Hand-over after the visit to a builder of crop-spraying drones.

They need a brushless outrunner motor to drive one folding propeller at the end of each arm. Their present supplier cannot keep up. Volume is 40,000 a year, and works cost should stay under 65 dollars.

**Ratings.** 48 V pack, 3 kW, 75 rpm/V. Torque is 8 N m continuous and 22 N m for 10 s, when the pack gives 155 A. Peak thrust is 400 N upward, acting up to 23 mm off the axis in forward flight. The rotor must stay on at 800 N. Bearings should last 1,000 flying hours.

**Room.** At most 165 mm across, leads aside. The propeller seat may stand at most 45 mm above the arm's mounting face. Beside the arm, rigid parts may hang 35 mm below that face. Mass is at most 2 kg with leads.

**Arm.** A ring-shaped pad, 80 mm outside and 49 mm inside, stands 15 mm proud. It takes twelve M5 screws from below, every 30 degrees, alternately on 68 and 65 mm circles. One 68 mm hole points to the side where the arm leaves room for leads, from 40 mm off the axis outward.

**Propeller.** Four M6 screws on a 30 x 26 mm rectangle enter 8.5 mm at most. An 11 mm pin centres the hub. Blade bolts sit 116 mm apart, along the rectangle's 30 mm side, with 15 mm heads. Between 25 mm radius and each bolt runs a rib, 14 mm wide narrowing to 9 mm. Ribs and heads hang 7 mm below the seat.

**Controller.** Three phases, up to 150 A, on M6 studs 20 mm apart. It needs 150 mm of free lead. A 100 N pull on the leads must not reach the winding.

**Use.** Pesticide mist, dust, daily rinsing, air up to 45 °C. With the motor off the arm, a field workshop must be able to take the rotor off for cleaning without a press.

The designer's answer:

Heights count from the motor's lower face. The arm's face is at 11 mm and the propeller seat at 49 mm.

## What the propeller asks

1. **Load cases.** Rated: 48 V x 63 A = 3 kW in. At 8 N m and an expected 3,200 rpm, 2.7 kW comes out, so about 340 W is heat. Peak: 22 N m at about 2,850 rpm is 6.6 kW, from 48 x 155 = 7.4 kW. Thrust off centre gives 400 N x 23 mm = 9.2 N m of tilt.

## Torque within a 45 mm height

2. **Core 136 mm across, 21 mm high.** At the middle of the air gap (68.25 mm radius), 22 N m is a shear of 36 kPa. At the same shear, a 120 mm rotor needs a 31 mm stack, which lifts the seat to 48 mm above the arm: too high. A 160 mm rotor needs only 17 mm, but the disc area of cover and base grows by 22%, against the cost aim. The rotor is 145 mm.

3. **42 teeth, 46 poles.** The flux ring carries half of each magnet's flux: 3.8 mm x about 0.9 T through 2 mm of steel is 1.7 T. With 28 poles the ring would need 3.3 mm. The price is 23 pole pairs x 60 rev/s = 1,380 Hz at 3,600 rpm.

4. **Winding.** Each tooth has seven turns of five 0.56 mm wires. Each phase is two groups of seven coils in parallel, and the phases are in delta. The estimate is 74 rpm/V and 0.15 N m/A. At 147 A in the leads a coil carries 42 A in 1.23 mm², or 34 A/mm². An estimated 680 W for 10 s into 219 g of copper (84 J/K) is an 81 K rise, so the peak is short by nature.

5. **Core in thirds, 0.35 mm sheet.** A whole ring throws away the disc in its bore: 9,600 mm² x 21 mm is 1.5 kg of electrical steel per motor. Three arcs nest in the strip and save much of that. They dovetail at the three keys, where the metal is 5.7 mm deep instead of 3.2 mm. Sheet of 0.2 mm would cut eddy loss to a third, but needs 105 layers instead of 60. The cost aim decides for 0.35 mm.

## Heat out, spray off

6. **Open body.** A closed one has about 0.056 m² of skin. At 50 W/m²K and 60 K that sheds 170 W, half of what is needed. So air passes through 51 open grille slots (potting fills five more) and between coils that stand 1.3 mm apart at the root, and through six floor windows up inside the core seat. It leaves by six rotor windows. The core gets 0.25 mm of epoxy, and the coils are varnished.

## Holding a rotor that pulls upward

7. **Flange above the hub.** Torque runs from magnets to ring to cover to propeller, and never enters the shaft. The shaft's flange lies in a pocket in the hub's top, so thrust presses the pocket floor against it. A flange below would hang 800 N on its screws.

8. **Two 6904 bearings, 20 mm between centres.** Tilt gives 9.2 N m / 20 mm = 460 N on each. The lower one also takes 400 N of thrust and 100 N of spring preload: 0.56 x 460 + 1.45 x 500 = 0.98 kN. With a 6.37 kN rating that is 1,600 h at constant peak. The 6804, at 4.03 kN, gives 400 h.

9. **One bearing fixed, one sliding.** Thrust pushes the lower outer ring up against a step in the base. Its nominal 0.02 mm press is gone after 54 K of warming (37 mm x 10 µm/m K), at about 74 °C, so retaining compound backs it. The upper outer ring slides over a wave washer, and an O-ring stops it from creeping round. The upper inner ring is pressed on the shaft and the lower one slides, so the bell lifts off.

10. **Two retainers.** An end cap with three M4 screws clamps circlip, inner rings and spacer against the hub. If it loosens, the circlip holds: 800 N on 30 mm² of groove wall is 26 MPa.

## Bell and base

11. **Rotor cover, forged 6061-T6.** The M6 threads come within 1.15 mm of the groove round the seat, where casting pores would be a risk. Cut from solid, the cover takes 0.85 kg of aluminium for about 0.18 kg of part. Forging forms the windows too.

12. **Flux ring and magnets.** The steel ring is pressed and bonded on the cover's spigot. A comb of 46 gaps spaces the N45SH magnets, and spin presses them into the ring. The air gap is 0.5 mm.

13. **Base, die-cast A380.** One piece joins bearing tube, core seat, floor and grille. Six ribs carry the load, and the three keys back up the core's bond. Milled from solid, it would take 1.6 kg of aluminium for about 0.26 kg of part, which the cost aim rules out.

## Leads that cannot be pulled out

14. Three 10 mm² silicone leads run under the coils, bend at 18 mm radius and leave through a moulded cover. A rubber plug on a ledge seats harder when pulled. Potting above it locks the bends. Silicone boots cover the crimps of the M6 lugs.

## Making 40,000 a year

- Base: die-cast, turned, drilled, tapped, coated.
- Sheets: progressive die that stacks them on half-sheared pegs; self-bonding varnish, baked.
- Rotor cover: forged, aged, turned, milled, anodised.
- Shaft: stainless 420, forged, turned, hardened, ground on its seats.
- Flux ring and spacer: turned from tube. End cap: turned from 42CrMo4 bar.
- Cable cover: PA6-GF30, injection moulded. Plug and boots: pressed in rubber moulds.
- Bought: bearings, magnets, wire, washer, O-ring, circlip, screws, lugs, leads, sleeves, resin.

## Order of assembly and service

1. Join three packs of sheets, bake, coat, wind, lace and varnish; solder on the leads.
2. Press and bond the lower bearing into the base. Add spacer, wave washer and O-ring from above.
3. Lower the stator onto its bonded seat, with the leads through the exit. Pot the tails.
4. Slide the cover with its plug along the leads, screw it down and pot it. Add sleeve, bands, boots and lugs.
5. Build the bell: ring, north magnets, south magnets, shaft. Balance it, then press on the upper bearing.
6. Lower the bell on a guide. Fit circlip, cap and screws.

For cleaning, undo three screws and the circlip, and lift the bell against the magnets.

## Check against the brief

- 3 kW, 75 rpm/V, 8 N m, and 22 N m for 10 s: to be tested. Speed and torque estimates agree, but heat isn't shown: at 8 N m in 45 °C air the winding may warm by only 54 K, or the peak's 81 K passes the wire's 180 °C. The airflow must be worked out.
- 400 N off centre and 800 N retention: met by calculation. At 800 N each cap screw carries 267 N beside about 3 kN of tightening, against 7 kN proof load. A propeller screw carries 200 N, or 330 N (17 MPa) with 400 N off centre. With 400 N off centre, the base's 3 mm floor between tube and screws bends at 66 MPa, ribs left out: 8.6 N/mm x 11.5 mm / 1.5 mm². A380 endures about 140 MPa.
- 1,000 h: met on load at 1,600 h; dirt is to be tested.
- Width: met, 147 of 165 mm on a circle through the cable neck.
- Seat height: met, 38 of 45 mm. Hanging parts: met, 28 of 35 mm.
- Mass: estimated at 1.7 kg, about 1.8 kg with leads; to be weighed.
- Arm and propeller: met. The M6 threads are 9 mm deep and blind; channels and pockets reach 8 mm below the seat.
- Leads: met, about 155 mm to the lug for 150 asked, and 175 mm to its hole. The boots are 15 mm wide on 20 mm spacing.
- 100 N pull: to be tested.
- Mist, dust, rinsing, 45 °C: to be tested. The bearings have metal shields, not rubbing seals; a skirt overlaps their tube by 1.5 mm. If water gets in, sealed 6904-2RS must replace them.
- Rotor off without a press: the fits slide, but the magnets' pull must be worked out. Beyond hand force it needs a screw puller, which isn't in the model yet.
- 40,000 a year: not shown. The processes are tooled, but machines for 1.68 million coils a year must be planned.
- 65 dollars: not costed; quotes are needed before tooling. Split core, 0.35 mm sheet, casting and forging serve it.

Trade-offs I accept, and points still open:

- Iron loss at 1,380 Hz is higher than with thinner sheet.
- A push down on the rotor, as in a hard landing, is held, beyond the spring's 100 N, only by the lower bearing's press and bond. This stays open: each kN puts about 3 MPa on the bond in the seat's 3 mm wide groove, and the builder must name the landing load.
- Changing that bearing needs heat.
- The 1.15 mm wall beside the M6 threads and the end cap's floor need tightening tests before release; whichever yields must be thickened.
- The core's joints lie above one another, not staggered.

design.py (build123d, millimetres) builds the pieces and their assembly, and ends with product, the parts list, where each made piece names the folder of its shop programs. Its other words: bodies: what moves as one, the first standing still; joins: how the copies of a body hold; joints: a tree, each at 0 in the pose drawn; flexible: thin and springy; cables: drawn only; order: each copy with the way it comes from, and how far; show: about six seconds of the product at work; stands: false if it is held, hung or bolted down; mounted: what a wall, door or bench holds; part_of: the larger machine; in_place: wound, tied or threaded where it sits; carries: the load of its use; yearly: how many are made in a year; spec: the ratings, loads, sizes and flows of such a product; drives: what moves each axis; tools: tool points with their payload; tolerances: datums, sizes and fits that matter, by piece. Part 1 of 2:

FILE: design.py
import functools
import math

from build123d import *


# Outrunner motor for an agricultural drone: 42 teeth, 46 poles, 75 rpm/V, 3 kW at 48 V.
# Heights count from the face of the grille. The base has its cable exit at +x, the rotor its channel along x.

# Stator core
TEETH = 42
SEGMENTS = 3
SHEET = 0.35
LAYERS = 60
STACK = LAYERS * SHEET
STACK_Z = 12
STACK_TOP = STACK_Z + STACK
CORE_R = 68
CORE_BORE_R = 55.3
YOKE_R = 58.5
TOOTH_W = 3.6
SHOE_X = 66.7
SHOE_W = 7.8
CORE_FILLET = 0.3
KEY_W = 10
KEY_X = 52.8
KEY_FILLET = 0.8
DOVETAIL_X, DOVETAIL_NECK, DOVETAIL_HEAD, DOVETAIL_L = 55.7, 1.4, 2.4, 1.8
DOVETAIL_PLAY = 0.04  # filled with adhesive
DOVETAIL_LEAD = 0.2  # the lowest sheet of a pack has this much more play, and leads the pack in
INTERLOCK_R, INTERLOCK_D, INTERLOCK_H, INTERLOCK_PRESS = 60, 1.6, 0.18, 0.02  # half-sheared pegs, which the die presses into the sheet below
INTERLOCK_TEETH = (1, 5, 8, 12)
COAT = 0.25
COAT_R = 57.1  # the rim inside it stays bare

# Winding: seven turns of five strands on each tooth; a phase is two groups of seven coils in parallel, and the phases are in delta
STRAND = 0.63  # 0.56 of copper under the enamel
STRANDS, STRANDS_A_TURN = 12, 5  # a full layer, side by side along a tooth
STRAND_RISE, TURN_DIP = 0.04, 0.2  # what the varnish leaves of each strand, and of the gap between turns
COIL_X = YOKE_R + COAT + 0.05
COIL_W = 7.5
COIL_END = 2.7
BUNDLE_R, BUNDLE_D = 60.5, 4.5
HANKS, HANK_D = 8, 3
BUNDLE_BED = 0.8  # the bundle is pressed onto the ends of the coils, where the varnish bonds it
BUNDLE_Z = STACK_Z - COAT - COIL_END - BUNDLE_D / 2 + BUNDLE_BED
BUNDLE_FROM, BUNDLE_TO = 60, 275
CORD_D, TIE_D = 1.3, 0.8  # the cord runs doubled between its ties and is one round there
TIE_SLOTS = (11, 16, 21, 25, 28, 31, 33)  # slots of the core, counted from the first key

# Magnets, north and south in turn, and flux ring
POLES = 46
AIR_GAP = 0.5
MAGNET_W = 7.6
FINGER_L, MAGNET_PLAY = 3, 0.1  # the spigot ends in a comb, with a gap for each magnet
SPIGOT_Z = STACK_TOP - FINGER_L
BOND = 0.03
ROTOR_R = 72.5
RING_BORE_R = 70.5
RING_Z = 10.5
PRESS = 0.035  # on the radius, before 0.008 of zinc; spigot and ring are fine-turned to IT7, 0.04 on the diameter
BOND_LAND, BOND_GAP = 2.2, 0.05  # the spigot's first land leads the ring on and holds the adhesive

# Rotor cover
COVER_Z = 38  # underside
RIM_Z = 42.5
SPOKE_Z = 47
SEAT_Z = 49
BEVEL_R = 67
SPIGOT_BORE_R = 68.8
SEAT_R = 24
GROOVE_R = 28
HUB_R = 32
SPOKES = 6
SPOKE_W = 13
WINDOW_R, SHORT_WINDOW_R = 65.7, 59.2
WINDOW_FILLET = 2.8
RIM_FILLET = 1
CHANNEL_Z = 41
CHANNEL_FILLET = 1
CHANNEL_ROOT_W, CHANNEL_TIP_W = 19.2, 10.4  # carried on to the axis, and at the pocket
CHANNEL_WALL = 2.8
CHANNEL_BLEND = 3
POCKET_X, POCKET_D, POCKET_HOLE = 58, 16.5, 8.5
WIDE_SPOKE_W = 21.5
SPOKE_HOLE_R, SPOKE_THREAD, SPOKE_CBORE, SPOKE_CBORE_DEPTH = 45, 3, 9, 3
PROP_X, PROP_Y, PROP_THREAD = 30, 26, 6
PROP_TAP_DEPTH, PROP_DRILL_DEPTH = 9, 10.5  # blind, so that no screw reaches the bearing
HUB_Z = 37.6  # underside within the skirt
COLLAR_R = 12.3
SKIRT_R, SKIRT_W, SKIRT_H = 23.4, 3.6, 3  # keeps spray off the upper bearing
FORGE_DRAFT = 7
LEAD_IN = 0.4
EDGE = 0.25

# Bearings 6904-2Z. The end cap clamps both inner rings and the spacer against the hub's collar.
# The lower bearing locates the rotor and takes the thrust; the upper outer ring slides, and a wave washer pushes it up.
SHAFT_D, BEARING_D, BEARING_W = 20, 37, 9
INNER_RING_D, OUTER_RING_D = 25, 32.6
SHIELD_SINK, SHIELD_CRIMPS = 0.4, 16
LOWER_SEAT_D = BEARING_D - 0.02  # N7, with retaining compound, which holds the ring once the warm aluminium has let go
GLUE_GROOVE_W = 3  # BOND_GAP deep, in the middle of that seat
UPPER_SEAT_D = BEARING_D + 0.01  # H6
JOURNAL_D, HUB_BORE = SHAFT_D + 0.01, SHAFT_D + 0.03  # k5 in the upper inner ring, F7 in the hub
LOWER_JOURNAL_D = SHAFT_D - 0.01  # g5: it slips through the upper ring, and out of the lower one when the bell is lifted off
N7, H6, K5, G5 = (-0.033, -0.008), (0, 0.016), (0.002, 0.011), (-0.016, -0.007)  # ISO 286 limits of both seats and both journals
LOWER_BEARING_Z = 8
UPPER_BEARING_Z = 28
JOURNAL_Z = UPPER_BEARING_Z - 1  # the k5 seat begins here, with a taper
COLLAR_Z = UPPER_BEARING_Z + BEARING_W
TUBE_TOP = COLLAR_Z - 0.5
SPACER_D, SPACER_BORE, SPACER_L = 24, 20.2, UPPER_BEARING_Z - LOWER_BEARING_Z - BEARING_W
SPACER_RIB_W, SPACER_RIB_PLAY = 2, 0.3
WAVE_D, WAVE_BORE, WAVE_T, WAVES = 36.6, 29, 0.5, 3
WAVE_H, WAVE_FREE, WAVE_RATE = 1.7, 2.9, 83  # 100 N as fitted; the bearings' end play and the turned lengths leave 65 to 110 N
WAVE_Z = UPPER_BEARING_Z - WAVE_H
O_RING_CORD, O_GROOVE_DEPTH, O_GROOVE_W = 1.5, 1.27, 2  # O-ring 37 x 1.5, squeezed 15%: it keeps the sliding ring from creeping round
O_RING_Z = UPPER_BEARING_Z + BEARING_W / 2

# Shaft and its retainers
FLANGE_R, FLANGE_T = 19, 4
FLANGE_TOP = SEAT_Z - 0.3  # the propeller bears on the seat alone
FLANGE_Z = FLANGE_TOP - FLANGE_T
FLANGE_PLAY = 0.1
SCALLOP_R, LOBE_FILLET = 5.3, 2.5
FLANGE_SCREW_R = 14.5
SHAFT_BORE, SHAFT_BORE_CHAMFER = 11, 0.7
SHAFT_BORE_Z = 23
CLIP_T, CLIP_GROOVE_D, CLIP_GROOVE_W, CLIP_LAND = 1.2, 19, 1.3, 1.5  # DIN 471, 20 x 1.2
CLIP_TRAVEL = 0.4  # the groove is widened on its unloaded side, so that the clip follows the inner ring
CLIP_B, CLIP_LUG, CLIP_GAP, CLIP_HOLE = 2.6, 4, 3.6, 2
SHAFT_Z = LOWER_BEARING_Z - CLIP_GROOVE_W - CLIP_LAND
CAP_D, CAP_T, CAP_PLAY = 24, 3.5, 0.2
CAP_GAP = 0.5  # to the shaft's end; rings, spacer and collar together may be 0.33 short or 0.09 long
CAP_Z = SHAFT_Z - CAP_GAP - CAP_T
CLIP_Z = LOWER_BEARING_Z - CLIP_T
CAP_SCREW_R = 6.5
SCREW_D, SCREW_L, SCREW_HEAD, SCREW_RIM, SCREW_KEY, SCREW_CLEAR = 4, 10, 8, 0.3, 2.5, 4.3  # DIN 7991, M4 x 10, with the largest head
CSK_BORE, HEAD_SINK = 8.2, 0.3
CSK_DEPTH = HEAD_SINK + SCREW_RIM  # the cone begins at the floor of a counterbore
END_TAP_DEPTH, END_DRILL_DEPTH = 9, 11.5

# Base
DRAFT = 1.5
FLOOR_Z, FLOOR_TOP = 11, 14
FLOOR_R, RECESS_R, FLOOR_FILLET = 44.7, 45.5, 1.2
BOSS_R, BOSS_ROOT_R = 20.7, 22.5
TUBE_R, STEP_D = 21.5, 33
SEAT_WALL = 1.5
STATOR_SEAT_R = CORE_BORE_R - BOND
RING_R = 56.7
BAR_W, BARS = 1.7, 64
BAR_T = 2.5  # the leads lie between the bars and the coils
BAR_END_R, BAR_KNEE_R, BAR_BEVEL = 67.2, 67.3, 4.7
GRILLE_R, GRILLE_BORE_R, GRILLE_RIM_Z, GRILLE_TOP = 72.2, 69.5, 5.5, 9.5
POCKETS, POCKET_IN_R, POCKET_OUT_R, POCKET_DEPTH, POCKET_FILLET = 16, 47.8, 54.2, 10, 1.8
EXIT_ANGLE = 22.5  # half of the closed sector
EXIT_W, EXIT_R = 28, 69.2
RAMP_L, RAMP_LIP = 5.5, 1.1  # the leads ride up a ramp on each side of the exit
RIBS, RIB_W, RIB_ANGLE = 6, 2, -15
KEY_PAD_W, KEY_PAD_T, KEY_PLAY = 15, 2.6, 0.2
WELL_CORNER, WELL_FILLET = 1.6, 0.9
VENT_IN_R, VENT_OUT_R, VENT_ANGLE, VENT_CORNER = 38.3, 45.3, 20, 1.6
MOUNT_R, MOUNT_THREAD, MOUNT_FACE_R = (34, 32.5), 5, (24.5, 42.5)
MOUNT_BOSS_D, MOUNT_BOSS_TOP = 9.2, 22

# Cable cover, grommet and harness
HOOD_X, HOOD_R, HOOD_W, HOOD_H, HOOD_ROUND, HOOD_WALL, HOOD_EDGE = 55.5, 71, 32, 7, 5, 1.6, 1
HOOD_SCREW_X, HOOD_SCREW_Y, HOOD_THREAD, HOOD_SCREW_L = 49, 17.5, 3, 12
HOOD_BOSS_D, HOOD_BOSS_H, HOOD_CLEAR = 7.6, 6, 3.4
HOOD_WASHER_D, HOOD_WASHER_T = 7, 0.5
HOOD_TAP_DEPTH, HOOD_DRILL_DEPTH = 7.5, 9.5
GUSSET_X = 64.5
OUTLET_X, OUTLET_L, OUTLET_W, OUTLET_H, OUTLET_DRAFT, OUTLET_BLEND = 62.85, 20, 16.4, 17, 2, 1.5
LEDGE_T, MOUTH_PLAY, FLARE = 1.5, 0.2, 1  # the grommet sits on a ledge behind the mouth, and the bore flares where the leads part
GROMMET_H, GROMMET_PRESS = 6, 0.1
GROMMET_Z = LEDGE_T - OUTLET_H
LEAD_D, CONDUCTOR_D, TAIL_D = 6, 4.5, 4.5
LEAD_PITCH, LEADS_Y, LEAD_BEND = 6.4, 0.75, 3 * LEAD_D
GRIP_D = 0.9 * LEAD_D  # grommet and boots squeeze each lead by a tenth
HARNESS_D, SLEEVE_T = 13.4, 0.5
HARNESS_HEADING, HARNESS_BEND, HARNESS_RUN, HARNESS_FAN = 17, 22, 50, 50
TAPE_W, TAPE_T = 15, 0.3
# Leads, joints and tails lie in two rows under the coils. U and W turn toward +y, V toward -y.
ROW_R, ROW_Z = (59.8, 65.9), 5.85
TAIL_R = (59.4, 64.4)  # where the tails leave the crossovers
ROWS, SIDES = (0, 1, 1), (1, -1, 1)
JOINT_AT = (20, -51.5, 36.5)  # the angle at which each lead enters its joint
JOINT_D, JOINT_L, JOINT_LAP, JOINT_SLEEVE_T = 5.2, 16, 2, 0.5  # 10 mm2 and 5 mm2 lapped and soldered; the sleeve shrinks into the soft jacket
LINK_CAP_X, LINK_CAP_Y, LINK_CAP_L, LINK_CAP_T = 52, 7.5, 6, 0.3
POTTING = ((-67, -51), (23.2, 34))
BOOT_D, BOOT_NECK_D, BOOT_PLUG_D, BOOT_L, BOOT_PITCH = 15, 9.4, 12, 28, 21
BAND_L, BAND_T = 4, 0.6
LUG_HOLE, LUG_W, LUG_T, LUG_L, LUG_TUBE, LUG_BORE, LUG_BARREL = 6.4, 11, 2, 26, 6.8, 4.8, 9  # 10 mm2, M6

HARNESS_Z = -OUTLET_H - HARNESS_BEND
LIFT = BOOT_D / 2 - HARNESS_Z
BASE_TURN, ROTOR_TURN = 182.5, 60

LOW = (Align.CENTER, Align.CENTER, Align.MIN)
HIGH = (Align.CENTER, Align.CENTER, Align.MAX)
OUTWARD = (Align.MIN, Align.CENTER)


def polar(r, angle):
    return r * math.cos(math.radians(angle)), r * math.sin(math.radians(angle))


def lean(height, angle=DRAFT):
    return height * math.tan(math.radians(angle))


def near(shape, point):
    return shape.vertices().sort_by_distance((*point, 0))[0]


def radius_of(vertex):
    return math.hypot(vertex.X, vertex.Y)


def sharp_corners(sketch):
    """The vertices of a sketch at which its outline kinks."""
    edges = sketch.faces()[0].outer_wire().order_edges()
    return [near(sketch, tuple(b @ 0)[:2]) for a, b in zip(edges, edges[1:] + edges[:1]) if (a % 1).get_angle(b % 0) > 5]


def profile(points):
    """A half section on the XZ plane from (radius, height) or (radius, height, fillet)."""
    with BuildSketch(Plane.XZ) as section:
        with BuildLine():
            Polyline([p[:2] for p in points], close=True)
        make_face()
        for p in points:
            if len(p) == 3:
                fillet(near(section, p[:2]), p[2])
    return section.sketch


def recess(r, z, width, depth):
    """A groove in a bore, as points of a half section from the top down."""
    return [(r, z + width / 2), (r + depth, z + width / 2), (r + depth, z - width / 2), (r, z - width / 2)]


def sector(inner, outer, angle, web=0.0, corner=0.0):
    """A piece of a ring about +x; half a web is taken off each side."""
    apex = web / 2 / math.sin(math.radians(angle / 2))
    x, y = polar(2 * outer, angle / 2)
    with BuildSketch() as piece:
        Circle(outer)
        Circle(inner, mode=Mode.SUBTRACT)
        Polygon((apex, 0), (apex + x, -y), (apex + x, y), align=None, mode=Mode.INTERSECT)
        if corner:
            fillet([v for v in piece.vertices() if abs(v.Y) > 0.01], corner)
    return piece.sketch


PROP_HOLES = [(sx * PROP_X / 2, sy * PROP_Y / 2) for sx, sy in ((1, 1), (-1, 1), (-1, -1), (1, -1))]
FLANGE_SCREWS = [polar(FLANGE_SCREW_R, 90 * k) for k in range(4)]
CAP_SCREWS = [polar(CAP_SCREW_R, 120 * k) for k in range(3)]
SPOKE_ANGLES = [360 / SPOKES * k for k in range(SPOKES) if k % (SPOKES // 2)]
SPOKE_HOLES = [polar(SPOKE_HOLE_R, a) for a in SPOKE_ANGLES]
MOUNT_HOLES = [polar(MOUNT_R[k % 2], 180 / RIBS * k) for k in range(2 * RIBS)]
HOOD_SCREWS = [(HOOD_SCREW_X, side * HOOD_SCREW_Y) for side in (1, -1)]
TOOTH_PITCH = 360 / TEETH
INTERLOCKS = [polar(INTERLOCK_R, (k + 0.5) * TOOTH_PITCH) for k in INTERLOCK_TEETH]
LEAD_ANGLES = (150, 270, 30)  # U, V and W in the harness
LEAD_PLACES = [(x, y + LEADS_Y) for x, y in (polar(LEAD_PITCH / math.sqrt(3), a) for a in LEAD_ANGLES)]  # about the middle of the outlet
JOINT_ANGLE = [math.degrees(JOINT_L / r) for r in ROW_R]


def lead_ramps():
    """What is taken off the back of the closed sector, on both sides of the exit."""
    edge, slope = EXIT_W / 2, (BAR_T - RAMP_LIP) / RAMP_L
    with BuildPart() as ramps:
        with BuildSketch(Plane.YZ):
            Polygon((edge - 1, RAMP_LIP - slope), (edge + RAMP_L, BAR_T), (edge + RAMP_L + lean(ROW_Z - BAR_T, 30), ROW_Z), (edge - 1 - lean(ROW_Z, 3), ROW_Z), align=None)
        extrude(amount=GRILLE_R)
        revolve(profile([(RING_R + lean(BAR_T), 0), (EXIT_R - lean(ROW_Z, 3), 0), (EXIT_R, ROW_Z + 1), (RING_R, ROW_Z + 1), (RING_R, BAR_T)]), Axis.Z, mode=Mode.INTERSECT)
        mirror(about=Plane.XZ)
    return ramps.part


def base_body(stock=0.0):
    """The base without its threads; stock is left on the faces that are machined."""
    tube = TUBE_R + lean(TUBE_TOP - STACK_TOP, 3)
    shoulder = RING_R - lean(STACK_Z - BAR_T)
    lower, upper, step, lower_top = LOWER_SEAT_D / 2, UPPER_SEAT_D / 2, STEP_D / 2, LOWER_BEARING_Z + BEARING_W
    if stock:
        middle = (lower_top + WAVE_Z) / 2
        bore = [(TUBE_R, TUBE_TOP + stock), (upper - stock, TUBE_TOP + stock), (upper - stock - lean(BEARING_W, 2), WAVE_Z + stock),
                (step - stock, WAVE_Z + stock), (step - stock - lean(middle - lower_top, 2), middle), (step - stock, lower_top - stock),
                (lower - stock - lean(BEARING_W, 2), lower_top - stock), (lower - stock, LOWER_BEARING_Z)]
        outside = [(shoulder, STACK_Z + stock), (STATOR_SEAT_R + stock + lean(STACK, 0.8), STACK_Z + stock), (STATOR_SEAT_R + stock, STACK_TOP)]
        pad = [(MOUNT_FACE_R[0], FLOOR_Z), (MOUNT_FACE_R[0] + stock, FLOOR_Z - stock), (MOUNT_FACE_R[1] - stock, FLOOR_Z - stock), (MOUNT_FACE_R[1], FLOOR_Z)]
    else:
        bore = [(TUBE_R, TUBE_TOP), (upper + LEAD_IN, TUBE_TOP), (upper, TUBE_TOP - LEAD_IN), *recess(upper, O_RING_Z, O_GROOVE_W, O_GROOVE_DEPTH), (upper, WAVE_Z), (step, WAVE_Z),
                (step, lower_top), (lower, lower_top), *recess(lower, LOWER_BEARING_Z + BEARING_W / 2, GLUE_GROOVE_W, BOND_GAP),
                (lower, LOWER_BEARING_Z + LEAD_IN), (lower + LEAD_IN, LOWER_BEARING_Z)]
        outside = [(shoulder, STACK_Z), (STATOR_SEAT_R, STACK_Z), (STATOR_SEAT_R, STACK_TOP - 2 * LEAD_IN), (STATOR_SEAT_R - LEAD_IN, STACK_TOP)]
        pad = []
    slot_pitch, pocket_pitch = 360 / BARS, 360 / POCKETS
    open_angle = 360 - 2 * EXIT_ANGLE
    rim_foot = GRILLE_R - lean(GRILLE_TOP - GRILLE_RIM_Z, 3)

    with BuildPart() as grille:
        revolve(profile([(POCKET_OUT_R, 0), (BAR_END_R, 0), (GRILLE_R - lean(GRILLE_TOP - BAR_BEVEL, 3), BAR_BEVEL), (rim_foot, GRILLE_RIM_Z), (GRILLE_BORE_R, GRILLE_RIM_Z),
                         (BAR_KNEE_R, BAR_T), (POCKET_OUT_R, BAR_T)]), Axis.Z)
        slot = extrude(sector(RING_R - lean(BAR_T), GRILLE_R + 3, slot_pitch, BAR_W, 0.8), GRILLE_TOP, taper=DRAFT, mode=Mode.PRIVATE)
        with PolarLocations(0, round(open_angle / slot_pitch), EXIT_ANGLE + slot_pitch / 2, open_angle):
            add(slot, mode=Mode.SUBTRACT)
        revolve(profile([(GRILLE_BORE_R, GRILLE_RIM_Z), (rim_foot, GRILLE_RIM_Z), (GRILLE_R, GRILLE_TOP),
                         (GRILLE_BORE_R + lean(GRILLE_TOP - GRILLE_RIM_Z, 3), GRILLE_TOP)]), Axis.Z)

    with BuildPart() as base:
        revolve(profile([*bore, (BOSS_R, LOWER_BEARING_Z), (BOSS_ROOT_R, FLOOR_Z, 1), *pad, (FLOOR_R, FLOOR_Z, FLOOR_FILLET), (RECESS_R, 0), (RING_R - 1, 0),
                         (RING_R - 1, BAR_T), (RING_R, BAR_T), *outside, (tube, STACK_TOP)]), Axis.Z)
        add(grille.part)
        with BuildPart():  # the bevel is filled to a flat land under the cable cover
            with BuildSketch(Plane.YZ.offset(RING_R)):
                Trapezoid(HOOD_W + 2 * HOOD_WALL, BAR_BEVEL, 80, rotation=180, align=(Align.CENTER, Align.MAX))
            extrude(amount=GRILLE_R - RING_R)
            revolve(profile([(BAR_END_R - 1, 0), (GRILLE_R - lean(GRILLE_TOP, 3), 0), (GRILLE_R - lean(GRILLE_TOP - BAR_BEVEL, 3), BAR_BEVEL), (EXIT_R + 1, BAR_BEVEL - 1)]), Axis.Z, mode=Mode.INTERSECT)

        # six wells leave the ribs that tie the bearing tube to the stator seat, and a pad behind each key
        with BuildPart(mode=Mode.PRIVATE) as wells:
            with BuildSketch(Plane.XY.offset(STACK_TOP)) as mouth:
                add(sector(tube, STATOR_SEAT_R - SEAT_WALL, 360 / RIBS, RIB_W), rotation=180 / RIBS)
                with Locations((KEY_X - KEY_PAD_T, 0)):
                    RectangleRounded(2 * KEY_W, KEY_PAD_W, WELL_FILLET, align=OUTWARD, mode=Mode.SUBTRACT)
                fillet(sharp_corners(mouth), WELL_CORNER)
            extrude(amount=FLOOR_TOP - STACK_TOP, taper=DRAFT)
            fillet(wells.edges().group_by(Axis.Z)[0], WELL_FILLET)
            mirror(about=Plane.XZ)
        with BuildPart(mode=Mode.PRIVATE) as keyway:
            with BuildSketch(Plane.XY.offset(STACK_TOP + 1)):
                with Locations((KEY_X - KEY_PLAY - lean(STACK + 1, 1), 0)):
                    RectangleRounded(8, KEY_W + 2 * KEY_PLAY + 2 * lean(STACK + 1, 1), KEY_FILLET + lean(STACK, 1), align=OUTWARD)
            extrude(amount=-STACK - 1, taper=1)
        with PolarLocations(0, SEGMENTS, RIB_ANGLE):
            add(wells.part, mode=Mode.SUBTRACT)
            add(keyway.part, mode=Mode.SUBTRACT)

        root = MOUNT_BOSS_D / 2 + lean(MOUNT_BOSS_TOP - FLOOR_TOP, 3)
        boss = revolve(profile([(0, FLOOR_TOP - 1), (root + 1, FLOOR_TOP - 1), (root + 1, FLOOR_TOP), (root, FLOOR_TOP, WELL_FILLET),
                                (MOUNT_BOSS_D / 2, MOUNT_BOSS_TOP, 0.5), (0, MOUNT_BOSS_TOP)]), Axis.Z, mode=Mode.PRIVATE)
        with Locations(MOUNT_HOLES):
            add(boss)

        vent = extrude(sector(VENT_IN_R, VENT_OUT_R, VENT_ANGLE, corner=VENT_CORNER), FLOOR_TOP + 0.5, taper=1, mode=Mode.PRIVATE)
        with PolarLocations(0, RIBS, RIB_ANGLE + 180 / RIBS):
            add(vent, mode=Mode.SUBTRACT)
        with BuildPart(mode=Mode.PRIVATE) as pocket:
            extrude(sector(POCKET_IN_R, POCKET_OUT_R, pocket_pitch, BAR_W, POCKET_FILLET), POCKET_DEPTH, taper=2)
            fillet(pocket.edges().group_by(Axis.Z)[-1], WELL_FILLET)
        with PolarLocations(0, round(open_angle / pocket_pitch), EXIT_ANGLE + pocket_pitch / 2, open_angle):
            add(pocket.part, mode=Mode.SUBTRACT)

        with BuildPart(mode=Mode.SUBTRACT) as way_out:  # the leads leave here
            with BuildSketch() as opening:
                add(sector(POCKET_IN_R, EXIT_R, 2 * EXIT_ANGLE))
                Rectangle(2 * GRILLE_R, EXIT_W, mode=Mode.INTERSECT)
                fillet([v for v in opening.vertices() if abs(v.Y) > 1], POCKET_FILLET)
            extrude(amount=POCKET_DEPTH, taper=DRAFT)
            fillet(way_out.edges().group_by(Axis.Z)[-1], WELL_FILLET)
        add(lead_ramps(), mode=Mode.SUBTRACT)
    return base.part


def make_base():
    with BuildPart() as base:
        add(cast_base())
        with Locations(Plane.XY.offset(FLOOR_Z).rotated((180, 0, 0))):  # twelve M5 to the arm of the drone
            with Locations(MOUNT_HOLES):
                CounterSinkHole(MOUNT_THREAD / 2, MOUNT_THREAD / 2 + LEAD_IN, MOUNT_BOSS_TOP - FLOOR_Z + 1, 90)
        with Locations(HOOD_SCREWS):
            Cylinder(HOOD_THREAD / 2, HOOD_TAP_DEPTH, align=LOW, mode=Mode.SUBTRACT)
            Cylinder((HOOD_THREAD - 0.5) / 2, HOOD_DRILL_DEPTH, align=LOW, mode=Mode.SUBTRACT)
    return base.part


def toothed_ring(bore, grown=0.0):
    """Yoke, teeth and shoes, with a skin of the given thickness."""
    with BuildSketch() as tooth:
        with Locations((YOKE_R - 1, 0)):
            Rectangle(SHOE_X - YOKE_R + 1.5, TOOTH_W + 2 * grown, align=OUTWARD)
        with Locations((SHOE_X - grown, 0)):
            RectangleRounded(3, SHOE_W + 2 * grown, CORE_FILLET + grown, align=OUTWARD)
        Circle(CORE_R, mode=Mode.INTERSECT)
    with BuildSketch() as ring:
        Circle(YOKE_R + grown)
        with PolarLocations(0, TEETH, TOOTH_PITCH / 2):
            add(tooth.sketch)
        Circle(bore, mode=Mode.SUBTRACT)
    return ring.sketch


def dovetail(play):
    with BuildSketch() as tail:
        Polygon((DOVETAIL_X - DOVETAIL_NECK / 2 - play, -0.01), (DOVETAIL_X + DOVETAIL_NECK / 2 + play, -0.01),
                (DOVETAIL_X + DOVETAIL_HEAD / 2 + play, DOVETAIL_L + play), (DOVETAIL_X - DOVETAIL_HEAD / 2 - play, DOVETAIL_L + play), align=None)
        fillet(tail.vertices().group_by(Axis.Y)[-1], CORE_FILLET + play)
    return tail.sketch


def lamination_outline(lead=0.0):
    """A third of the core, from the middle of one key to the middle of the next."""
    span = 360 / SEGMENTS
    with BuildSketch() as outline:
        add(toothed_ring(CORE_BORE_R))
        with PolarLocations(KEY_X, SEGMENTS):
            RectangleRounded(YOKE_R - KEY_X - 1, KEY_W, KEY_FILLET, align=OUTWARD)
        Polygon((0, 0), *(polar(2 * CORE_R, a) for a in (0, span / 2, span)), align=None, mode=Mode.INTERSECT)
        add(dovetail(DOVETAIL_PLAY + lead / 2), mode=Mode.SUBTRACT)
        add(dovetail(-lead / 2), rotation=span)
    return outline.sketch


def make_lamination():
    with BuildPart() as lamination:
        extrude(lamination_outline(), SHEET)
        with Locations(INTERLOCKS):
            Cylinder((INTERLOCK_D + INTERLOCK_PRESS) / 2, INTERLOCK_H, align=HIGH)
        with Locations([(x, y, SHEET) for x, y in INTERLOCKS]):
            Cylinder(INTERLOCK_D / 2, INTERLOCK_H, align=HIGH, mode=Mode.SUBTRACT)
    return lamination.part


def make_end_lamination():
    """The lowest sheet of a pack: holes in place of pegs part it from the pack before."""
    with BuildPart() as lamination:
        extrude(lamination_outline(DOVETAIL_LEAD), SHEET)
        with Locations(INTERLOCKS):
            Hole(INTERLOCK_D / 2)
    return lamination.part


def make_core_coat():
    with BuildPart() as coat:
        with BuildSketch(Plane.XY.offset(-COAT)):
            add(toothed_ring(COAT_R, COAT))
        extrude(amount=STACK + 2 * COAT)
        extrude(toothed_ring(CORE_BORE_R), STACK, mode=Mode.SUBTRACT)
    return coat.part


def make_coil():
    """The wire wound round a tooth along x."""
    crest = COIL_W / 2
    dips = [(k * STRAND, crest - (STRAND_RISE if k % STRANDS_A_TURN else TURN_DIP)) for k in range(STRANDS + 1)]
    straight = STACK + 2 * (COAT + COIL_END) - COIL_W
    with BuildPart() as coil:
        with BuildSketch(mode=Mode.PRIVATE) as half:
            with BuildLine():
                Polyline(dips[0], (0, 0), (STRANDS * STRAND, 0), dips[-1])
                for first, last in zip(dips, dips[1:]):
                    SagittaArc(first, last, STRAND_RISE)
            make_face()
        with BuildSketch():
            add(half.sketch)
            mirror(about=Plane.XZ)
        extrude(amount=straight / 2, both=True)
        end = revolve(half.sketch, Axis.X, 180, mode=Mode.PRIVATE)
        with Locations(Pos(0, 0, straight / 2), Pos(0, 0, -straight / 2) * Rot(180, 0, 0)):
            add(end)
        Box(4 * STRANDS * STRAND, TOOTH_W + 2 * COAT, STACK + 2 * COAT, mode=Mode.SUBTRACT)
    return coil.part


def make_crossovers():
    """The wires from coil to coil, gathered under the stator."""
    with BuildPart() as bundle:
        with BuildSketch(Plane.XZ):
            with Locations((BUNDLE_R, 0)):
                Circle(BUNDLE_D / 2 - HANK_D / 2)
                with PolarLocations(BUNDLE_D / 2 - HANK_D / 2, HANKS, 90):
                    Circle(HANK_D / 2)
        revolve(axis=Axis.Z, revolution_arc=BUNDLE_TO - BUNDLE_FROM)
        with Locations((0, 0, (BUNDLE_D + COIL_W) / 2 - BUNDLE_BED)):
            with PolarLocations(BUNDLE_R, TEETH, RIB_ANGLE + TOOTH_PITCH / 2 - BUNDLE_FROM):
                Cylinder(COIL_W / 2, 2 * BUNDLE_D, rotation=(0, 90, 0), mode=Mode.SUBTRACT)
    return bundle.part


def make_lacing_cord():
    ties = [RIB_ANGLE + k * TOOTH_PITCH - BUNDLE_FROM for k in TIE_SLOTS]
    with BuildPart() as cord:
        with BuildSketch(Plane.XZ):
            x, z = polar((BUNDLE_D + CORD_D) / 2, -45)
            with Locations((BUNDLE_R + x, z)):
                Circle(CORD_D / 2)
        revolve(axis=Axis.Z, revolution_arc=BUNDLE_TO - BUNDLE_FROM)
        for angle in ties:
            with Locations(Rot(0, 0, angle) * Pos(BUNDLE_R, 0, 0) * Rot(90, 0, 0) * Rot(0, 0, 135)):
                Torus((BUNDLE_D + TIE_D) / 2, TIE_D / 2)
    return cord.part


def lead_way(phase):
    """From the grommet, through a quarter bend under the hood, into its row."""
    x, y = LEAD_PLACES[phase]
    first, row, side = math.hypot(OUTLET_X + x, y), ROW_R[ROWS[phase]], SIDES[phase]
    points = []
    for angle in range(0, 91, 15):
        short, rise = polar(LEAD_BEND, angle)
        around = math.degrees(math.atan2(y, OUTLET_X + x) + side * (LEAD_BEND - short) / row)
        points.append((*polar(first + (row - first) * (rise / LEAD_BEND) ** 2, around), ROW_Z - LEAD_BEND + rise))
    return Edge.make_spline([Vector(p) for p in points], [Vector(0, 0, 1), Vector(*polar(1, around + side * 90))], scale=False)


def link_way():
    """The link between the halves of the winding leaves the inner row and crosses the exit to its cap."""
    points = [(*polar(TAIL_R[0], -EXIT_ANGLE), ROW_Z), (*polar(TAIL_R[0] - 1, -EXIT_ANGLE / 2), ROW_Z), (LINK_CAP_X, LINK_CAP_Y, ROW_Z)]
    return Edge.make_spline([Vector(p) for p in points], [Vector(*polar(1, 90 - EXIT_ANGLE)), Vector(0, 1, 0)], scale=False)


def channel(way, d):
    """The room that a cable takes."""
    with BuildPart() as room:
        with BuildSketch(Plane(way @ 0, z_dir=way % 0)):
            Circle(d / 2 + BOND)
        sweep(path=way)
    return room.part


def joint_sleeve(row):
    """Heat-shrink over the soldered joint between a lead and its tail; it follows its row from +x."""
    with BuildPart() as sleeve:
        with BuildSketch(Plane.XZ):
            with Locations((ROW_R[row], 0)):
                Circle(JOINT_D / 2 + JOINT_SLEEVE_T)
                Circle(JOINT_D / 2, mode=Mode.SUBTRACT)
        revolve(axis=Axis.Z, revolution_arc=JOINT_ANGLE[row])
    return sleeve.part


def make_inner_joint_sleeve():
    return joint_sleeve(0)


def make_outer_joint_sleeve():
    return joint_sleeve(1)


def make_link_cap():
    with BuildPart() as cap:
        Cylinder(TAIL_D / 2 + LINK_CAP_T, LINK_CAP_L, align=LOW)
        fillet(cap.edges().group_by(Axis.Z)[-1], 2 * LINK_CAP_T)
        Cylinder(TAIL_D / 2, LINK_CAP_L - 2 * LINK_CAP_T, align=LOW, mode=Mode.SUBTRACT)
    return cap.part


def potting(first, last, rows):
    """Compound that fills the grille between two angles and anchors what lies in the rows, each (radius, diameter)."""
    with BuildPart() as pad:
        with BuildSketch(Plane.XY.offset(-0.6)):
            add(sector(RING_R - 0.4, BAR_END_R - 0.2, last - first, corner=2), rotation=(first + last) / 2)
        extrude(amount=ROW_Z - 0.5 + 0.6)
        fillet(pad.edges().group_by(Axis.Z)[0], 0.5)
        with Locations((0, 0, ROW_Z)):
            for radius, d in rows:
                Torus(radius, d / 2 + BOND, mode=Mode.SUBTRACT)
        add(cast_base(), mode=Mode.SUBTRACT)
    return pad.part


@functools.cache
def cast_base():
    return base_body()


def make_long_potting():
    return potting(*POTTING[0], [(TAIL_R[0], TAIL_D), (ROW_R[1], JOINT_D + 2 * JOINT_SLEEVE_T)])


def make_short_potting():
    return potting(*POTTING[1], [(ROW_R[0], JOINT_D + 2 * JOINT_SLEEVE_T), (ROW_R[1], LEAD_D)])


def hood_shape(inset):
    """The arched hood, or the room under it."""
    width, height = HOOD_W - 2 * inset, HOOD_H - inset
    foot = lean(height, 3)
    with BuildPart() as hood:
        with BuildSketch(Plane.YZ.offset(HOOD_X - inset)) as arch:
            Polygon((-width / 2 - foot, 0), (-width / 2, -height), (width / 2, -height), (width / 2 + foot, 0), align=None)
            fillet(arch.vertices().group_by(Axis.Y)[0], HOOD_ROUND - inset)
        extrude(amount=HOOD_R)
        revolve(profile([(0, 1), (0, -HOOD_H - 1), (HOOD_R - inset - lean(HOOD_H + 1, 3), -HOOD_H - 1), (HOOD_R - inset + lean(1, 3), 1)]), Axis.Z, mode=Mode.INTERSECT)
    return hood.part


def outlet_outline(inset, z, flare=0.0):
    """The oblong neck of the cable cover at a height, or its bore."""
    grown = lean(z + OUTLET_H, OUTLET_DRAFT) - inset
    with BuildSketch(Plane.XY.offset(z)) as outline:
        with Locations((OUTLET_X, 0)):
            RectangleRounded(OUTLET_L + 2 * grown, OUTLET_W + 2 * grown + 2 * flare, OUTLET_W / 2 + grown - 0.5)
    return outline.sketch


def outlet_bore():
    """From the ledge to the foot of the cover."""
    roof = HOOD_WALL - HOOD_H
    with BuildPart() as bore:
        loft([outlet_outline(HOOD_WALL, z, flare) for z, flare in ((GROMMET_Z, 0), (roof - 3 * FLARE, 0), (roof, FLARE), (0, FLARE))], ruled=True)
    return bore.part


def cover_room():
    """All that is hollow in the cable cover; it narrows from the foot to the mouth, as do the screw holes."""
    with BuildPart() as room:
        add(hood_shape(HOOD_WALL))
        add(outlet_bore())
        with BuildSketch():  # the neck overhangs the open side of the hood
            with Locations((HOOD_X, 0)):
                Rectangle(OUTLET_L / 2, OUTLET_W)
        extrude(amount=HOOD_WALL - HOOD_H, taper=3)
        with BuildSketch(Plane.XY.offset(GROMMET_Z)):
            with Locations((OUTLET_X, 0)):
                Polygon(*LEAD_PLACES, align=None)
            offset(amount=LEAD_D / 2 + MOUTH_PLAY)
        extrude(amount=-LEDGE_T, taper=1)
        with Locations(HOOD_SCREWS):
            Cone(HOOD_CLEAR / 2, HOOD_CLEAR / 2 + lean(HOOD_BOSS_H, 1), HOOD_BOSS_H, align=HIGH)
    return room.part


def make_cable_cover():
    with BuildPart() as cover:
        add(hood_shape(0))
        fillet([e for e in cover.edges() if e.center().Z < -1 and (e.center().X < HOOD_X + 0.1 or radius_of(e.center()) > HOOD_R - 1)], HOOD_EDGE)
        with BuildPart() as neck:
            loft([outlet_outline(0, -OUTLET_H), outlet_outline(0, 0)])
            fillet(neck.edges().group_by(Axis.Z)[0], HOOD_EDGE)
        fillet([e for e in cover.edges(Select.NEW) if e.center().Z < -1], OUTLET_BLEND)
        with Locations(HOOD_SCREWS):
            Cone(HOOD_BOSS_D / 2, HOOD_BOSS_D / 2 + lean(HOOD_BOSS_H, 3), HOOD_BOSS_H, align=HIGH)
        with BuildPart():  # a three-cornered gusset runs from each boss to the side of the hood
            wall, boss = HOOD_W / 2 - HOOD_WALL, HOOD_SCREW_Y + HOOD_BOSS_D / 2
            for z, back, tip in ((0, 0, GUSSET_X), (1 - HOOD_BOSS_H, 0.5, HOOD_X + 1.5)):
                with BuildSketch(Plane.XY.offset(z)):
                    Polygon((HOOD_SCREW_X, wall + 0.4 + back), (tip, wall + 0.4 + back / 2), (tip, HOOD_W / 2 + 0.2 - back), (HOOD_SCREW_X + 1, boss - back), align=None)
            loft()
            mirror(about=Plane.XZ)
        add(cover_room(), mode=Mode.SUBTRACT)
    return cover.part


def grommet_holes():
    """One for each lead, with a lead-in on the side from which it is threaded."""
    top = GROMMET_Z + GROMMET_H
    with BuildPart() as holes:
        hole = revolve(profile([(0, GROMMET_Z), (GRIP_D / 2, GROMMET_Z), (GRIP_D / 2, top - 2 * EDGE), (GRIP_D / 2 + EDGE, top), (0, top)]), Axis.Z, mode=Mode.PRIVATE)
        with Locations([(OUTLET_X + x, y) for x, y in LEAD_PLACES]):
            add(hole)
    return holes.part


def make_grommet():
    """A plug that goes in from the foot of the cover; a pull on the leads seats it harder in its taper and on its ledge."""
    with BuildPart() as grommet:
        loft([outlet_outline(HOOD_WALL - GROMMET_PRESS, z) for z in (GROMMET_Z, GROMMET_Z + GROMMET_H)])
        add(grommet_holes(), mode=Mode.SUBTRACT)
    return grommet.part


def make_exit_potting():
    """Compound that fills the neck, the hood and the exit, and locks the jackets of the leads in their bends."""
    with BuildPart() as plug:
        add(hood_shape(HOOD_WALL))
        with BuildSketch():
            Circle(EXIT_R)
            Rectangle(2 * EXIT_R, EXIT_W, mode=Mode.INTERSECT)
        extrude(amount=ROW_Z + LEAD_D / 6)
        split(bisect_by=Plane.YZ.offset(HOOD_X))
        add(outlet_bore())
        split(bisect_by=Plane.XY.offset(GROMMET_Z + GROMMET_H))
        for phase in range(3):
            add(channel(lead_way(phase), LEAD_D), mode=Mode.SUBTRACT)
        add(channel(link_way(), TAIL_D), mode=Mode.SUBTRACT)
        add(cast_base(), mode=Mode.SUBTRACT)
    return plug.part


def make_harness_sleeve():
    """Braid round the three leads."""
    with BuildPart() as sleeve:
        Cylinder(HARNESS_D / 2 + SLEEVE_T, HARNESS_RUN, align=LOW)
        Hole(HARNESS_D / 2)
    return sleeve.part


def make_harness_tape():
    """Cloth tape that binds an end of the braid."""
    with BuildPart() as tape:
        Cylinder(HARNESS_D / 2 + SLEEVE_T + TAPE_T, TAPE_W, align=LOW)
        Hole(HARNESS_D / 2 + SLEEVE_T)
    return tape.part


def boot_outside():
    neck, body, plug = BOOT_NECK_D / 2, BOOT_D / 2, BOOT_PLUG_D / 2
    return [(neck - 0.3, 0), (neck, 3.5, 2), (body - 0.6, 6.5, 1.5), (body - 0.6, 9), (body, 10, 0.8), (body, 11.5, 0.8), (body - 0.6, 12.5), (body - 0.6, 14.5),
            (body, 15.5, 0.8), (body, 17.5, 0.8), (plug - 0.5, 18.5), (plug - 0.5, 20), (plug + 0.4, 21.2, 0.5), (plug - 0.5, 22.4), (plug - 0.5, 23.6),
            (plug + 0.4, 24.8, 0.5), (plug - 0.5, 26), (plug - 0.8, BOOT_L)]


def boot_inside():
    """It grips the lead, and the barrel of the lug at its far end."""
    barrel = LUG_TUBE / 2 - 0.2
    return [(barrel, BOOT_L), (barrel, BOOT_L - LUG_BARREL + 1), (GRIP_D / 2, BOOT_L - LUG_BARREL + 1), (GRIP_D / 2, 0)]


def make_boot():
    with BuildPart() as boot:
        revolve(profile(boot_outside() + boot_inside()), Axis.Z)
    return boot.part


def make_band():
    with BuildPart() as band:
        Cylinder(LEAD_D / 2 + BAND_T, BAND_L, align=HIGH)
        Hole(LEAD_D / 2)
    return band.part


def make_ring_lug():
    end = LUG_L - LUG_W / 2
    with BuildPart() as lug:
        with BuildSketch():
            Circle(LUG_W / 2)
            with Locations((LUG_W / 4, 0)):
                Rectangle(LUG_W / 2 + 0.2, LUG_W)
            Circle(LUG_HOLE / 2, mode=Mode.SUBTRACT)
        extrude(amount=LUG_T)
        with BuildSketch(Plane.YZ.offset(LUG_W / 2)):  # the flat palm opens into the tube
            with Locations((0, LUG_T / 2)):
                RectangleRounded(LUG_W, LUG_T, 0.2 * LUG_T)
        with BuildSketch(Plane.YZ.offset(end - LUG_BARREL)):
            with Locations((0, LUG_TUBE / 2)):
                RectangleRounded(LUG_TUBE, LUG_TUBE, LUG_TUBE / 2 - 0.02)
        loft()
        with BuildSketch(Plane.YZ.offset(end - LUG_BARREL)):
            with Locations((0, LUG_TUBE / 2)):
                Circle(LUG_TUBE / 2)
        extrude(amount=LUG_BARREL)
        with BuildSketch(Plane.YZ.offset(end)):
            with Locations((0, LUG_TUBE / 2)):
                Circle(LUG_BORE / 2)
        extrude(amount=-LUG_BARREL, mode=Mode.SUBTRACT)
    return lug.part


def flange_outline(play=0.0):
    """Four lobes between the propeller screws."""
    with BuildSketch() as lobes:
        Circle(FLANGE_R + play)
        with Locations(PROP_HOLES):
            Circle(SCALLOP_R - play, mode=Mode.SUBTRACT)
        tips = [v for v in lobes.vertices() if abs(radius_of(v) - FLANGE_R - play) < 0.01 and min(abs(v.X), abs(v.Y)) > 1]
        fillet(tips, LOBE_FILLET + play)
    return lobes.sketch


def channel_outline(wall=0.0):
    """Both channels for the propeller's hub bar, each with its round pocket."""
    root, tip = CHANNEL_ROOT_W / 2 + wall, CHANNEL_TIP_W / 2 + wall
    with BuildSketch() as channel:
        Polygon((0, -root), (POCKET_X, -tip), (POCKET_X, tip), (0, root), align=None)
        with Locations((POCKET_X, 0)):
            Circle(WIDE_SPOKE_W / 2 if wall else POCKET_D / 2)
            if wall:
                Rectangle(ROTOR_R, WIDE_SPOKE_W, align=OUTWARD)
        fillet([v for v in channel.vertices() if GROOVE_R + 1 < v.X < POCKET_X - 1 and abs(v.Y) > 1], CHANNEL_BLEND)
        mirror(about=Plane.YZ)
    return channel.sketch


def groove_outline():
    with BuildSketch() as groove:
        Circle(GROOVE_R)
        add(channel_outline())
        Rectangle(ROTOR_R, ROTOR_R, align=Align.MIN, mode=Mode.INTERSECT)
        fillet(near(groove, (GROOVE_R, CHANNEL_ROOT_W / 2)), CHANNEL_BLEND)
        mirror(about=Plane.XZ)
        mirror(about=Plane.YZ)
        Circle(SEAT_R, mode=Mode.SUBTRACT)
    return groove.sketch


def between_spokes(outer):
    """The six fields between the spokes, from the hub out to a radius."""
    with BuildSketch() as fields:
        Circle(outer)
        Circle(HUB_R, mode=Mode.SUBTRACT)
        add(channel_outline(CHANNEL_WALL), mode=Mode.SUBTRACT)
        for angle in SPOKE_ANGLES[:2]:
            Rectangle(3 * ROTOR_R, SPOKE_W, rotation=angle, mode=Mode.SUBTRACT)
    return fields.sketch


def window_outlines():
    """Four long windows beside the channels and two short ones across."""
    with BuildSketch() as windows:
        add([f for f in between_spokes(WINDOW_R).faces() if abs(f.center().X) > 1])
        add([f for f in between_spokes(SHORT_WINDOW_R).faces() if abs(f.center().X) < 1])
        corners = [v for v in windows.vertices() if min(abs(radius_of(v) - r) for r in (HUB_R, WINDOW_R)) < 0.01
                   or abs(radius_of(v) - SHORT_WINDOW_R) < 0.01 and abs(v.Y) > WIDE_SPOKE_W]
        fillet(corners, WINDOW_FILLET)
    return windows.sketch


def skirt_section():
    """The end and the outside of the skirt, which stay as forged."""
    return [(SKIRT_R + SKIRT_W, COVER_Z - SKIRT_H, 1.2), (SKIRT_R + SKIRT_W + lean(SKIRT_H, FORGE_DRAFT), COVER_Z, 2)]


def spigot_section():
    """From the spigot's end to its shoulder: lead-in, bonded land, pressed land."""
    bonded, pressed = RING_BORE_R - BOND_GAP, RING_BORE_R + PRESS
    return [(bonded - LEAD_IN, SPIGOT_Z), (bonded, SPIGOT_Z + LEAD_IN), (bonded, STACK_TOP + BOND_LAND), (pressed, STACK_TOP + BOND_LAND + LEAD_IN), (pressed, COVER_Z)]


def magnet_gap():
    """A gap of the comb at +x, with a lead-in on both sides."""
    half = (MAGNET_W + MAGNET_PLAY) / 2
    with BuildPart() as gap:
        with BuildSketch(Plane.YZ.offset(CORE_R)):
            Polygon((0, SPIGOT_Z), (half + LEAD_IN, SPIGOT_Z), (half, SPIGOT_Z + LEAD_IN), (half, STACK_TOP), (0, STACK_TOP), align=None)
            mirror(about=Plane.YZ)
        extrude(amount=ROTOR_R - CORE_R)
    return gap.part


def countersink():
    """For a DIN 7991 screw, down from z = 0: its head lies below the face."""
    r = SCREW_CLEAR / 2
    with BuildPart() as hole:
        revolve(profile([(0, 0), (0, -FLANGE_T), (r, -FLANGE_T), (r, r - SCREW_HEAD / 2 - CSK_DEPTH), (SCREW_HEAD / 2, -CSK_DEPTH), (CSK_BORE / 2, -CSK_DEPTH), (CSK_BORE / 2, 0)]), Axis.Z)
    return hole.part

def make_rotor_cover():
    bore = HUB_BORE / 2
    with BuildPart() as cover:
        revolve(profile([(bore, SEAT_Z), (bore, COLLAR_Z + EDGE), (bore + EDGE, COLLAR_Z), (COLLAR_R, COLLAR_Z), (COLLAR_R, HUB_Z), (SKIRT_R, HUB_Z),
                         (SKIRT_R, COVER_Z - SKIRT_H), *skirt_section(), (SPIGOT_BORE_R, COVER_Z, 0.8), (SPIGOT_BORE_R, SPIGOT_Z), *spigot_section(),
                         (ROTOR_R - EDGE, COVER_Z), (ROTOR_R, COVER_Z + EDGE), (ROTOR_R, SPOKE_Z - (ROTOR_R - BEVEL_R)), (BEVEL_R, SPOKE_Z),
                         (SEAT_R, SPOKE_Z), (SEAT_R, SEAT_Z - EDGE), (SEAT_R - EDGE, SEAT_Z)]), Axis.Z)
        gap = magnet_gap()
        with PolarLocations(0, POLES):
            add(gap, mode=Mode.SUBTRACT)

        with BuildPart(mode=Mode.PRIVATE) as relief:  # the rim lies lower than the spokes
            with BuildSketch(Plane.XY.offset(RIM_Z)):
                add(between_spokes(ROTOR_R + 5))
                Circle(SHORT_WINDOW_R - WINDOW_FILLET - 1, mode=Mode.SUBTRACT)
            extrude(amount=SEAT_Z - RIM_Z)
            fillet([e for e in relief.edges().group_by(Axis.Z)[0] if e.geom_type == GeomType.LINE or e.radius < HUB_R], RIM_FILLET)
        add(relief.part, mode=Mode.SUBTRACT)
        with BuildSketch(Plane.XY.offset(COVER_Z - 1)):
            add(window_outlines())
        extrude(amount=SEAT_Z - COVER_Z, mode=Mode.SUBTRACT)

        with BuildPart(mode=Mode.PRIVATE) as groove:
            with BuildSketch(Plane.XY.offset(CHANNEL_Z)):
                add(groove_outline())
            extrude(amount=SEAT_Z - CHANNEL_Z)
            fillet(groove.edges().group_by(Axis.Z)[0], CHANNEL_FILLET)
        add(groove.part, mode=Mode.SUBTRACT)

        with BuildSketch(Plane.XY.offset(FLANGE_Z)):
            add(flange_outline(FLANGE_PLAY))
        extrude(amount=SEAT_Z - FLANGE_Z, mode=Mode.SUBTRACT)

        with Locations((0, 0, FLANGE_Z)):
            CounterSinkHole(bore, bore + 2 * LEAD_IN, 1, 90)
            with Locations(FLANGE_SCREWS):
                Hole(SCREW_D / 2, FLANGE_Z - COLLAR_Z)
        with Locations([(x, y, SEAT_Z) for x, y in PROP_HOLES]):  # four M6 for the propeller, whose screws may go 8.5 deep
            CounterSinkHole(PROP_THREAD / 2, PROP_THREAD / 2 + EDGE, PROP_TAP_DEPTH, 90)
            Cylinder((PROP_THREAD - 1) / 2, PROP_DRILL_DEPTH, align=HIGH, mode=Mode.SUBTRACT)
        with Locations([(x, y, SPOKE_Z) for x, y in SPOKE_HOLES]):
            CounterBoreHole(SPOKE_THREAD / 2, SPOKE_CBORE / 2, SPOKE_CBORE_DEPTH, SPOKE_Z - COLLAR_Z)
        with Locations((POCKET_X, 0, CHANNEL_Z), (-POCKET_X, 0, CHANNEL_Z)):
            Hole(POCKET_HOLE / 2, CHANNEL_Z - COLLAR_Z)
    return cover.part


def make_flux_ring():
    with BuildPart() as ring:
        with BuildSketch(Plane.XY.offset(RING_Z)):
            Circle(ROTOR_R)
            Circle(RING_BORE_R, mode=Mode.SUBTRACT)
        extrude(amount=COVER_Z - RING_Z)
        rims = ring.edges().filter_by(GeomType.CIRCLE).group_by(SortBy.RADIUS)
        chamfer([*rims[1], rims[0].sort_by(Axis.Z)[0]], EDGE)
        chamfer(ring.edges().filter_by(GeomType.CIRCLE).group_by(Axis.Z)[-1].sort_by(SortBy.RADIUS)[0], LEAD_IN)
    return ring.part


def make_magnet():
    """Flat toward the stator, curved to the flux ring behind; it is bought magnetised either way."""
    with BuildPart() as magnet:
        with BuildSketch() as section:
            with Locations((CORE_R + AIR_GAP, 0)):
                Rectangle(ROTOR_R - CORE_R, MAGNET_W, align=OUTWARD)
            Circle(RING_BORE_R - BOND, mode=Mode.INTERSECT)
            fillet([v for v in section.vertices() if abs(v.Y) > 1], 0.4)
        extrude(amount=STACK)
    return magnet.part


def journal_section():
    """From the shaft's end to the flange, without lead-in and groove."""
    return [(LOWER_JOURNAL_D / 2, SHAFT_Z), (LOWER_JOURNAL_D / 2, JOURNAL_Z), (JOURNAL_D / 2, UPPER_BEARING_Z), (JOURNAL_D / 2, FLANGE_Z)]


def make_shaft():
    r, floor = LOWER_JOURNAL_D / 2, CLIP_GROOVE_D / 2
    flank, free_flank = LOWER_BEARING_Z - CLIP_GROOVE_W, LOWER_BEARING_Z + CLIP_TRAVEL
    with BuildPart() as shaft:
        revolve(profile([(0, SHAFT_Z), (r - LEAD_IN, SHAFT_Z), (r, SHAFT_Z + LEAD_IN), (r, flank), (floor, flank), (floor, free_flank),
                         (r, free_flank), *journal_section()[1:], (0, FLANGE_Z)]), Axis.Z)
        with BuildSketch(Plane.XY.offset(FLANGE_Z)):
            add(flange_outline())
        extrude(amount=FLANGE_T)
        bore = SHAFT_BORE / 2  # it centres the propeller
        revolve(profile([(0, FLANGE_TOP), (0, SHAFT_BORE_Z - lean(bore, 20)), (bore, SHAFT_BORE_Z), (bore, FLANGE_TOP - SHAFT_BORE_CHAMFER),
                         (bore + SHAFT_BORE_CHAMFER, FLANGE_TOP)]), Axis.Z, mode=Mode.SUBTRACT)
        with Locations([(x, y, FLANGE_TOP) for x, y in FLANGE_SCREWS]):
            add(countersink(), mode=Mode.SUBTRACT)
        with Locations([(x, y, SHAFT_Z) for x, y in CAP_SCREWS]):
            Cylinder(SCREW_D / 2, END_TAP_DEPTH, align=LOW, mode=Mode.SUBTRACT)
            Cylinder((SCREW_D - 0.7) / 2, END_DRILL_DEPTH, align=LOW, mode=Mode.SUBTRACT)
    return shaft.part


def make_end_cap():
    """It stands clear of the shaft's end, and its rim presses the circlip onto the lower inner ring; the face is at z = 0."""
    r, pilot, rim = CAP_D / 2, (SHAFT_D + CAP_PLAY) / 2, CLIP_Z - CAP_Z
    with BuildPart() as cap:
        revolve(profile([(0, 0), (r - EDGE, 0), (r, EDGE), (r, rim), (pilot + EDGE, rim), (pilot, rim - EDGE), (pilot, CAP_T), (0, CAP_T)]), Axis.Z)
        with Locations(Rot(180, 0, 0)):
            with Locations(CAP_SCREWS):
                add(countersink(), mode=Mode.SUBTRACT)
    return cap.part


def make_circlip():
    inner = CLIP_GROOVE_D / 2
    across = (CLIP_GAP + CLIP_LUG) / 2
    with BuildPart() as clip:
        with BuildSketch() as flat:
            with Locations((0, 0.2 * CLIP_B)):
                Circle(inner + 0.8 * CLIP_B)
            with Locations((-across, -0.6 * inner), (across, -0.6 * inner)):
                Rectangle(CLIP_LUG, inner + CLIP_LUG, align=(Align.CENTER, Align.MAX))
            Circle(inner + CLIP_LUG, mode=Mode.INTERSECT)
            Circle(inner, mode=Mode.SUBTRACT)
            Rectangle(CLIP_GAP, inner + 2 * CLIP_LUG, align=(Align.CENTER, Align.MAX), mode=Mode.SUBTRACT)
            fillet(flat.vertices(), 0.15 * CLIP_B)
            down = math.sqrt((inner + CLIP_LUG - CLIP_HOLE) ** 2 - across**2)
            with Locations((-across, -down), (across, -down)):
                Circle(CLIP_HOLE / 2, mode=Mode.SUBTRACT)
        extrude(amount=CLIP_T)
    return clip.part


def make_wave_washer():
    """At its fitted height, with the lower crests on z = 0."""
    swing = (WAVE_H - WAVE_T) / 2
    rims = [Edge.make_spline([Vector(*polar(d / 2, a), swing + polar(swing, WAVES * a)[0]) for a in range(0, 360, 10)], periodic=True) for d in (WAVE_BORE, WAVE_D)]
    with BuildPart() as washer:
        extrude(Face.make_surface_from_curves(*rims), WAVE_T, dir=(0, 0, 1))
    return washer.part


def make_o_ring():
    with BuildPart() as ring:
        Torus((BEARING_D + O_RING_CORD) / 2, O_RING_CORD / 2)
    return ring.part


def make_bearing_spacer():
    """It carries the clamp from one inner ring to the other; its rib keeps it central until the shaft is in."""
    with BuildPart() as spacer:
        Cylinder(SPACER_D / 2, SPACER_L, align=LOW)
        with Locations((0, 0, SPACER_L / 2)):
            Cylinder(STEP_D / 2 - SPACER_RIB_PLAY, SPACER_RIB_W)
        Hole(SPACER_BORE / 2)
        chamfer(spacer.edges().filter_by(GeomType.CIRCLE).group_by(SortBy.RADIUS)[0], LEAD_IN)
    return spacer.part


def make_bearing_inner_ring():
    with BuildPart() as ring:
        Cylinder(INNER_RING_D / 2, BEARING_W, align=LOW)
        Hole(SHAFT_D / 2)
        chamfer(ring.edges().filter_by(GeomType.CIRCLE).group_by(SortBy.RADIUS)[0], 0.3)
    return ring.part


def make_bearing_outer_ring():
    outer, land, shield = BEARING_D / 2, OUTER_RING_D / 2, INNER_RING_D / 2 + 0.05
    side = [(outer, 0.3), (outer - 0.3, 0), (land, 0), (land, SHIELD_SINK), (land - 0.7, SHIELD_SINK), (land - 0.9, 2 * SHIELD_SINK), (land - 1.3, SHIELD_SINK), (shield, SHIELD_SINK)]
    with BuildPart() as ring:
        revolve(profile(side + [(r, BEARING_W - z) for r, z in reversed(side)]), Axis.Z)
        with Locations((0, 0, SHIELD_SINK), (0, 0, BEARING_W - SHIELD_SINK)):  # notches in the rolled rim of each shield
            with PolarLocations(land - 0.4, SHIELD_CRIMPS):
                Box(0.5, 0.8, SHIELD_SINK, mode=Mode.SUBTRACT)
    return ring.part


def make_countersunk_screw():
    r, head = SCREW_D / 2, SCREW_HEAD / 2
    with BuildPart() as screw:
        revolve(profile([(0, 0), (0, -SCREW_L), (r - 0.4, -SCREW_L), (r, 0.4 - SCREW_L), (r, r - head - SCREW_RIM), (head, -SCREW_RIM), (head, 0)]), Axis.Z)
        with BuildSketch():
            RegularPolygon(SCREW_KEY / 2, 6, major_radius=False)
        extrude(amount=-1.8, mode=Mode.SUBTRACT)
    return screw.part


def make_cover_screw():
    """A socket screw with a captive washer, whose underside is at z = 0."""
    with BuildPart() as screw:
        Cylinder(2.75, HOOD_WASHER_T + HOOD_THREAD, align=LOW)
        Cylinder(HOOD_THREAD / 2, HOOD_SCREW_L - HOOD_WASHER_T, align=HIGH)
        ends = screw.edges().filter_by(GeomType.CIRCLE).sort_by(Axis.Z)
        chamfer([ends[0], ends[-1]], 0.3)
        Cylinder(HOOD_WASHER_D / 2, HOOD_WASHER_T, align=LOW)
        with BuildSketch(Plane.XY.offset(HOOD_WASHER_T + HOOD_THREAD)):
            RegularPolygon(SCREW_KEY / 2, 6, major_radius=False)
        extrude(amount=-1.6, mode=Mode.SUBTRACT)
    return screw.part


FIXED = Pos(0, 0, LIFT) * Rot(0, 0, BASE_TURN)
TURNING = Pos(0, 0, LIFT) * Rot(0, 0, ROTOR_TURN)
CORE = FIXED * Pos(0, 0, STACK_Z) * Rot(0, 0, RIB_ANGLE)
PACKS = [CORE * Rot(0, 0, 360 / SEGMENTS * k) for k in range(SEGMENTS)]
POLE_PLACES = [TURNING * Pos(0, 0, STACK_Z) * Rot(0, 0, 360 / POLES * k) for k in range(POLES)]
CROSSOVERS = FIXED * Pos(0, 0, BUNDLE_Z) * Rot(0, 0, BUNDLE_FROM)
JOINTS = [FIXED * Pos(0, 0, ROW_Z) * Rot(0, 0, min(at, at + side * JOINT_ANGLE[row])) for at, side, row in zip(JOINT_AT, SIDES, ROWS)]
HARNESS = FIXED * Pos(OUTLET_X, LEADS_Y, -OUTLET_H) * Rot(0, 0, HARNESS_HEADING)
SLEEVE = HARNESS * Pos(HARNESS_BEND, 0, -HARNESS_BEND)
BOOTS = [SLEEVE * Pos(HARNESS_RUN + HARNESS_FAN, side * BOOT_PITCH, 0) for side in (1, -1, 0)]
ALONG = Rot(0, 90, 0)
FLIP = Rot(180, 0, 0)

if __name__ == "__main__":
    lamination, end_lamination, coil, magnet = make_lamination(), make_end_lamination(), make_coil(), make_magnet()
    outer_ring, inner_ring, screw = make_bearing_outer_ring(), make_bearing_inner_ring(), make_countersunk_screw()
    cover_screw, boot, band, lug = make_cover_screw(), make_boot(), make_band(), make_ring_lug()
    outer_sleeve, tape = make_outer_joint_sleeve(), make_harness_tape()
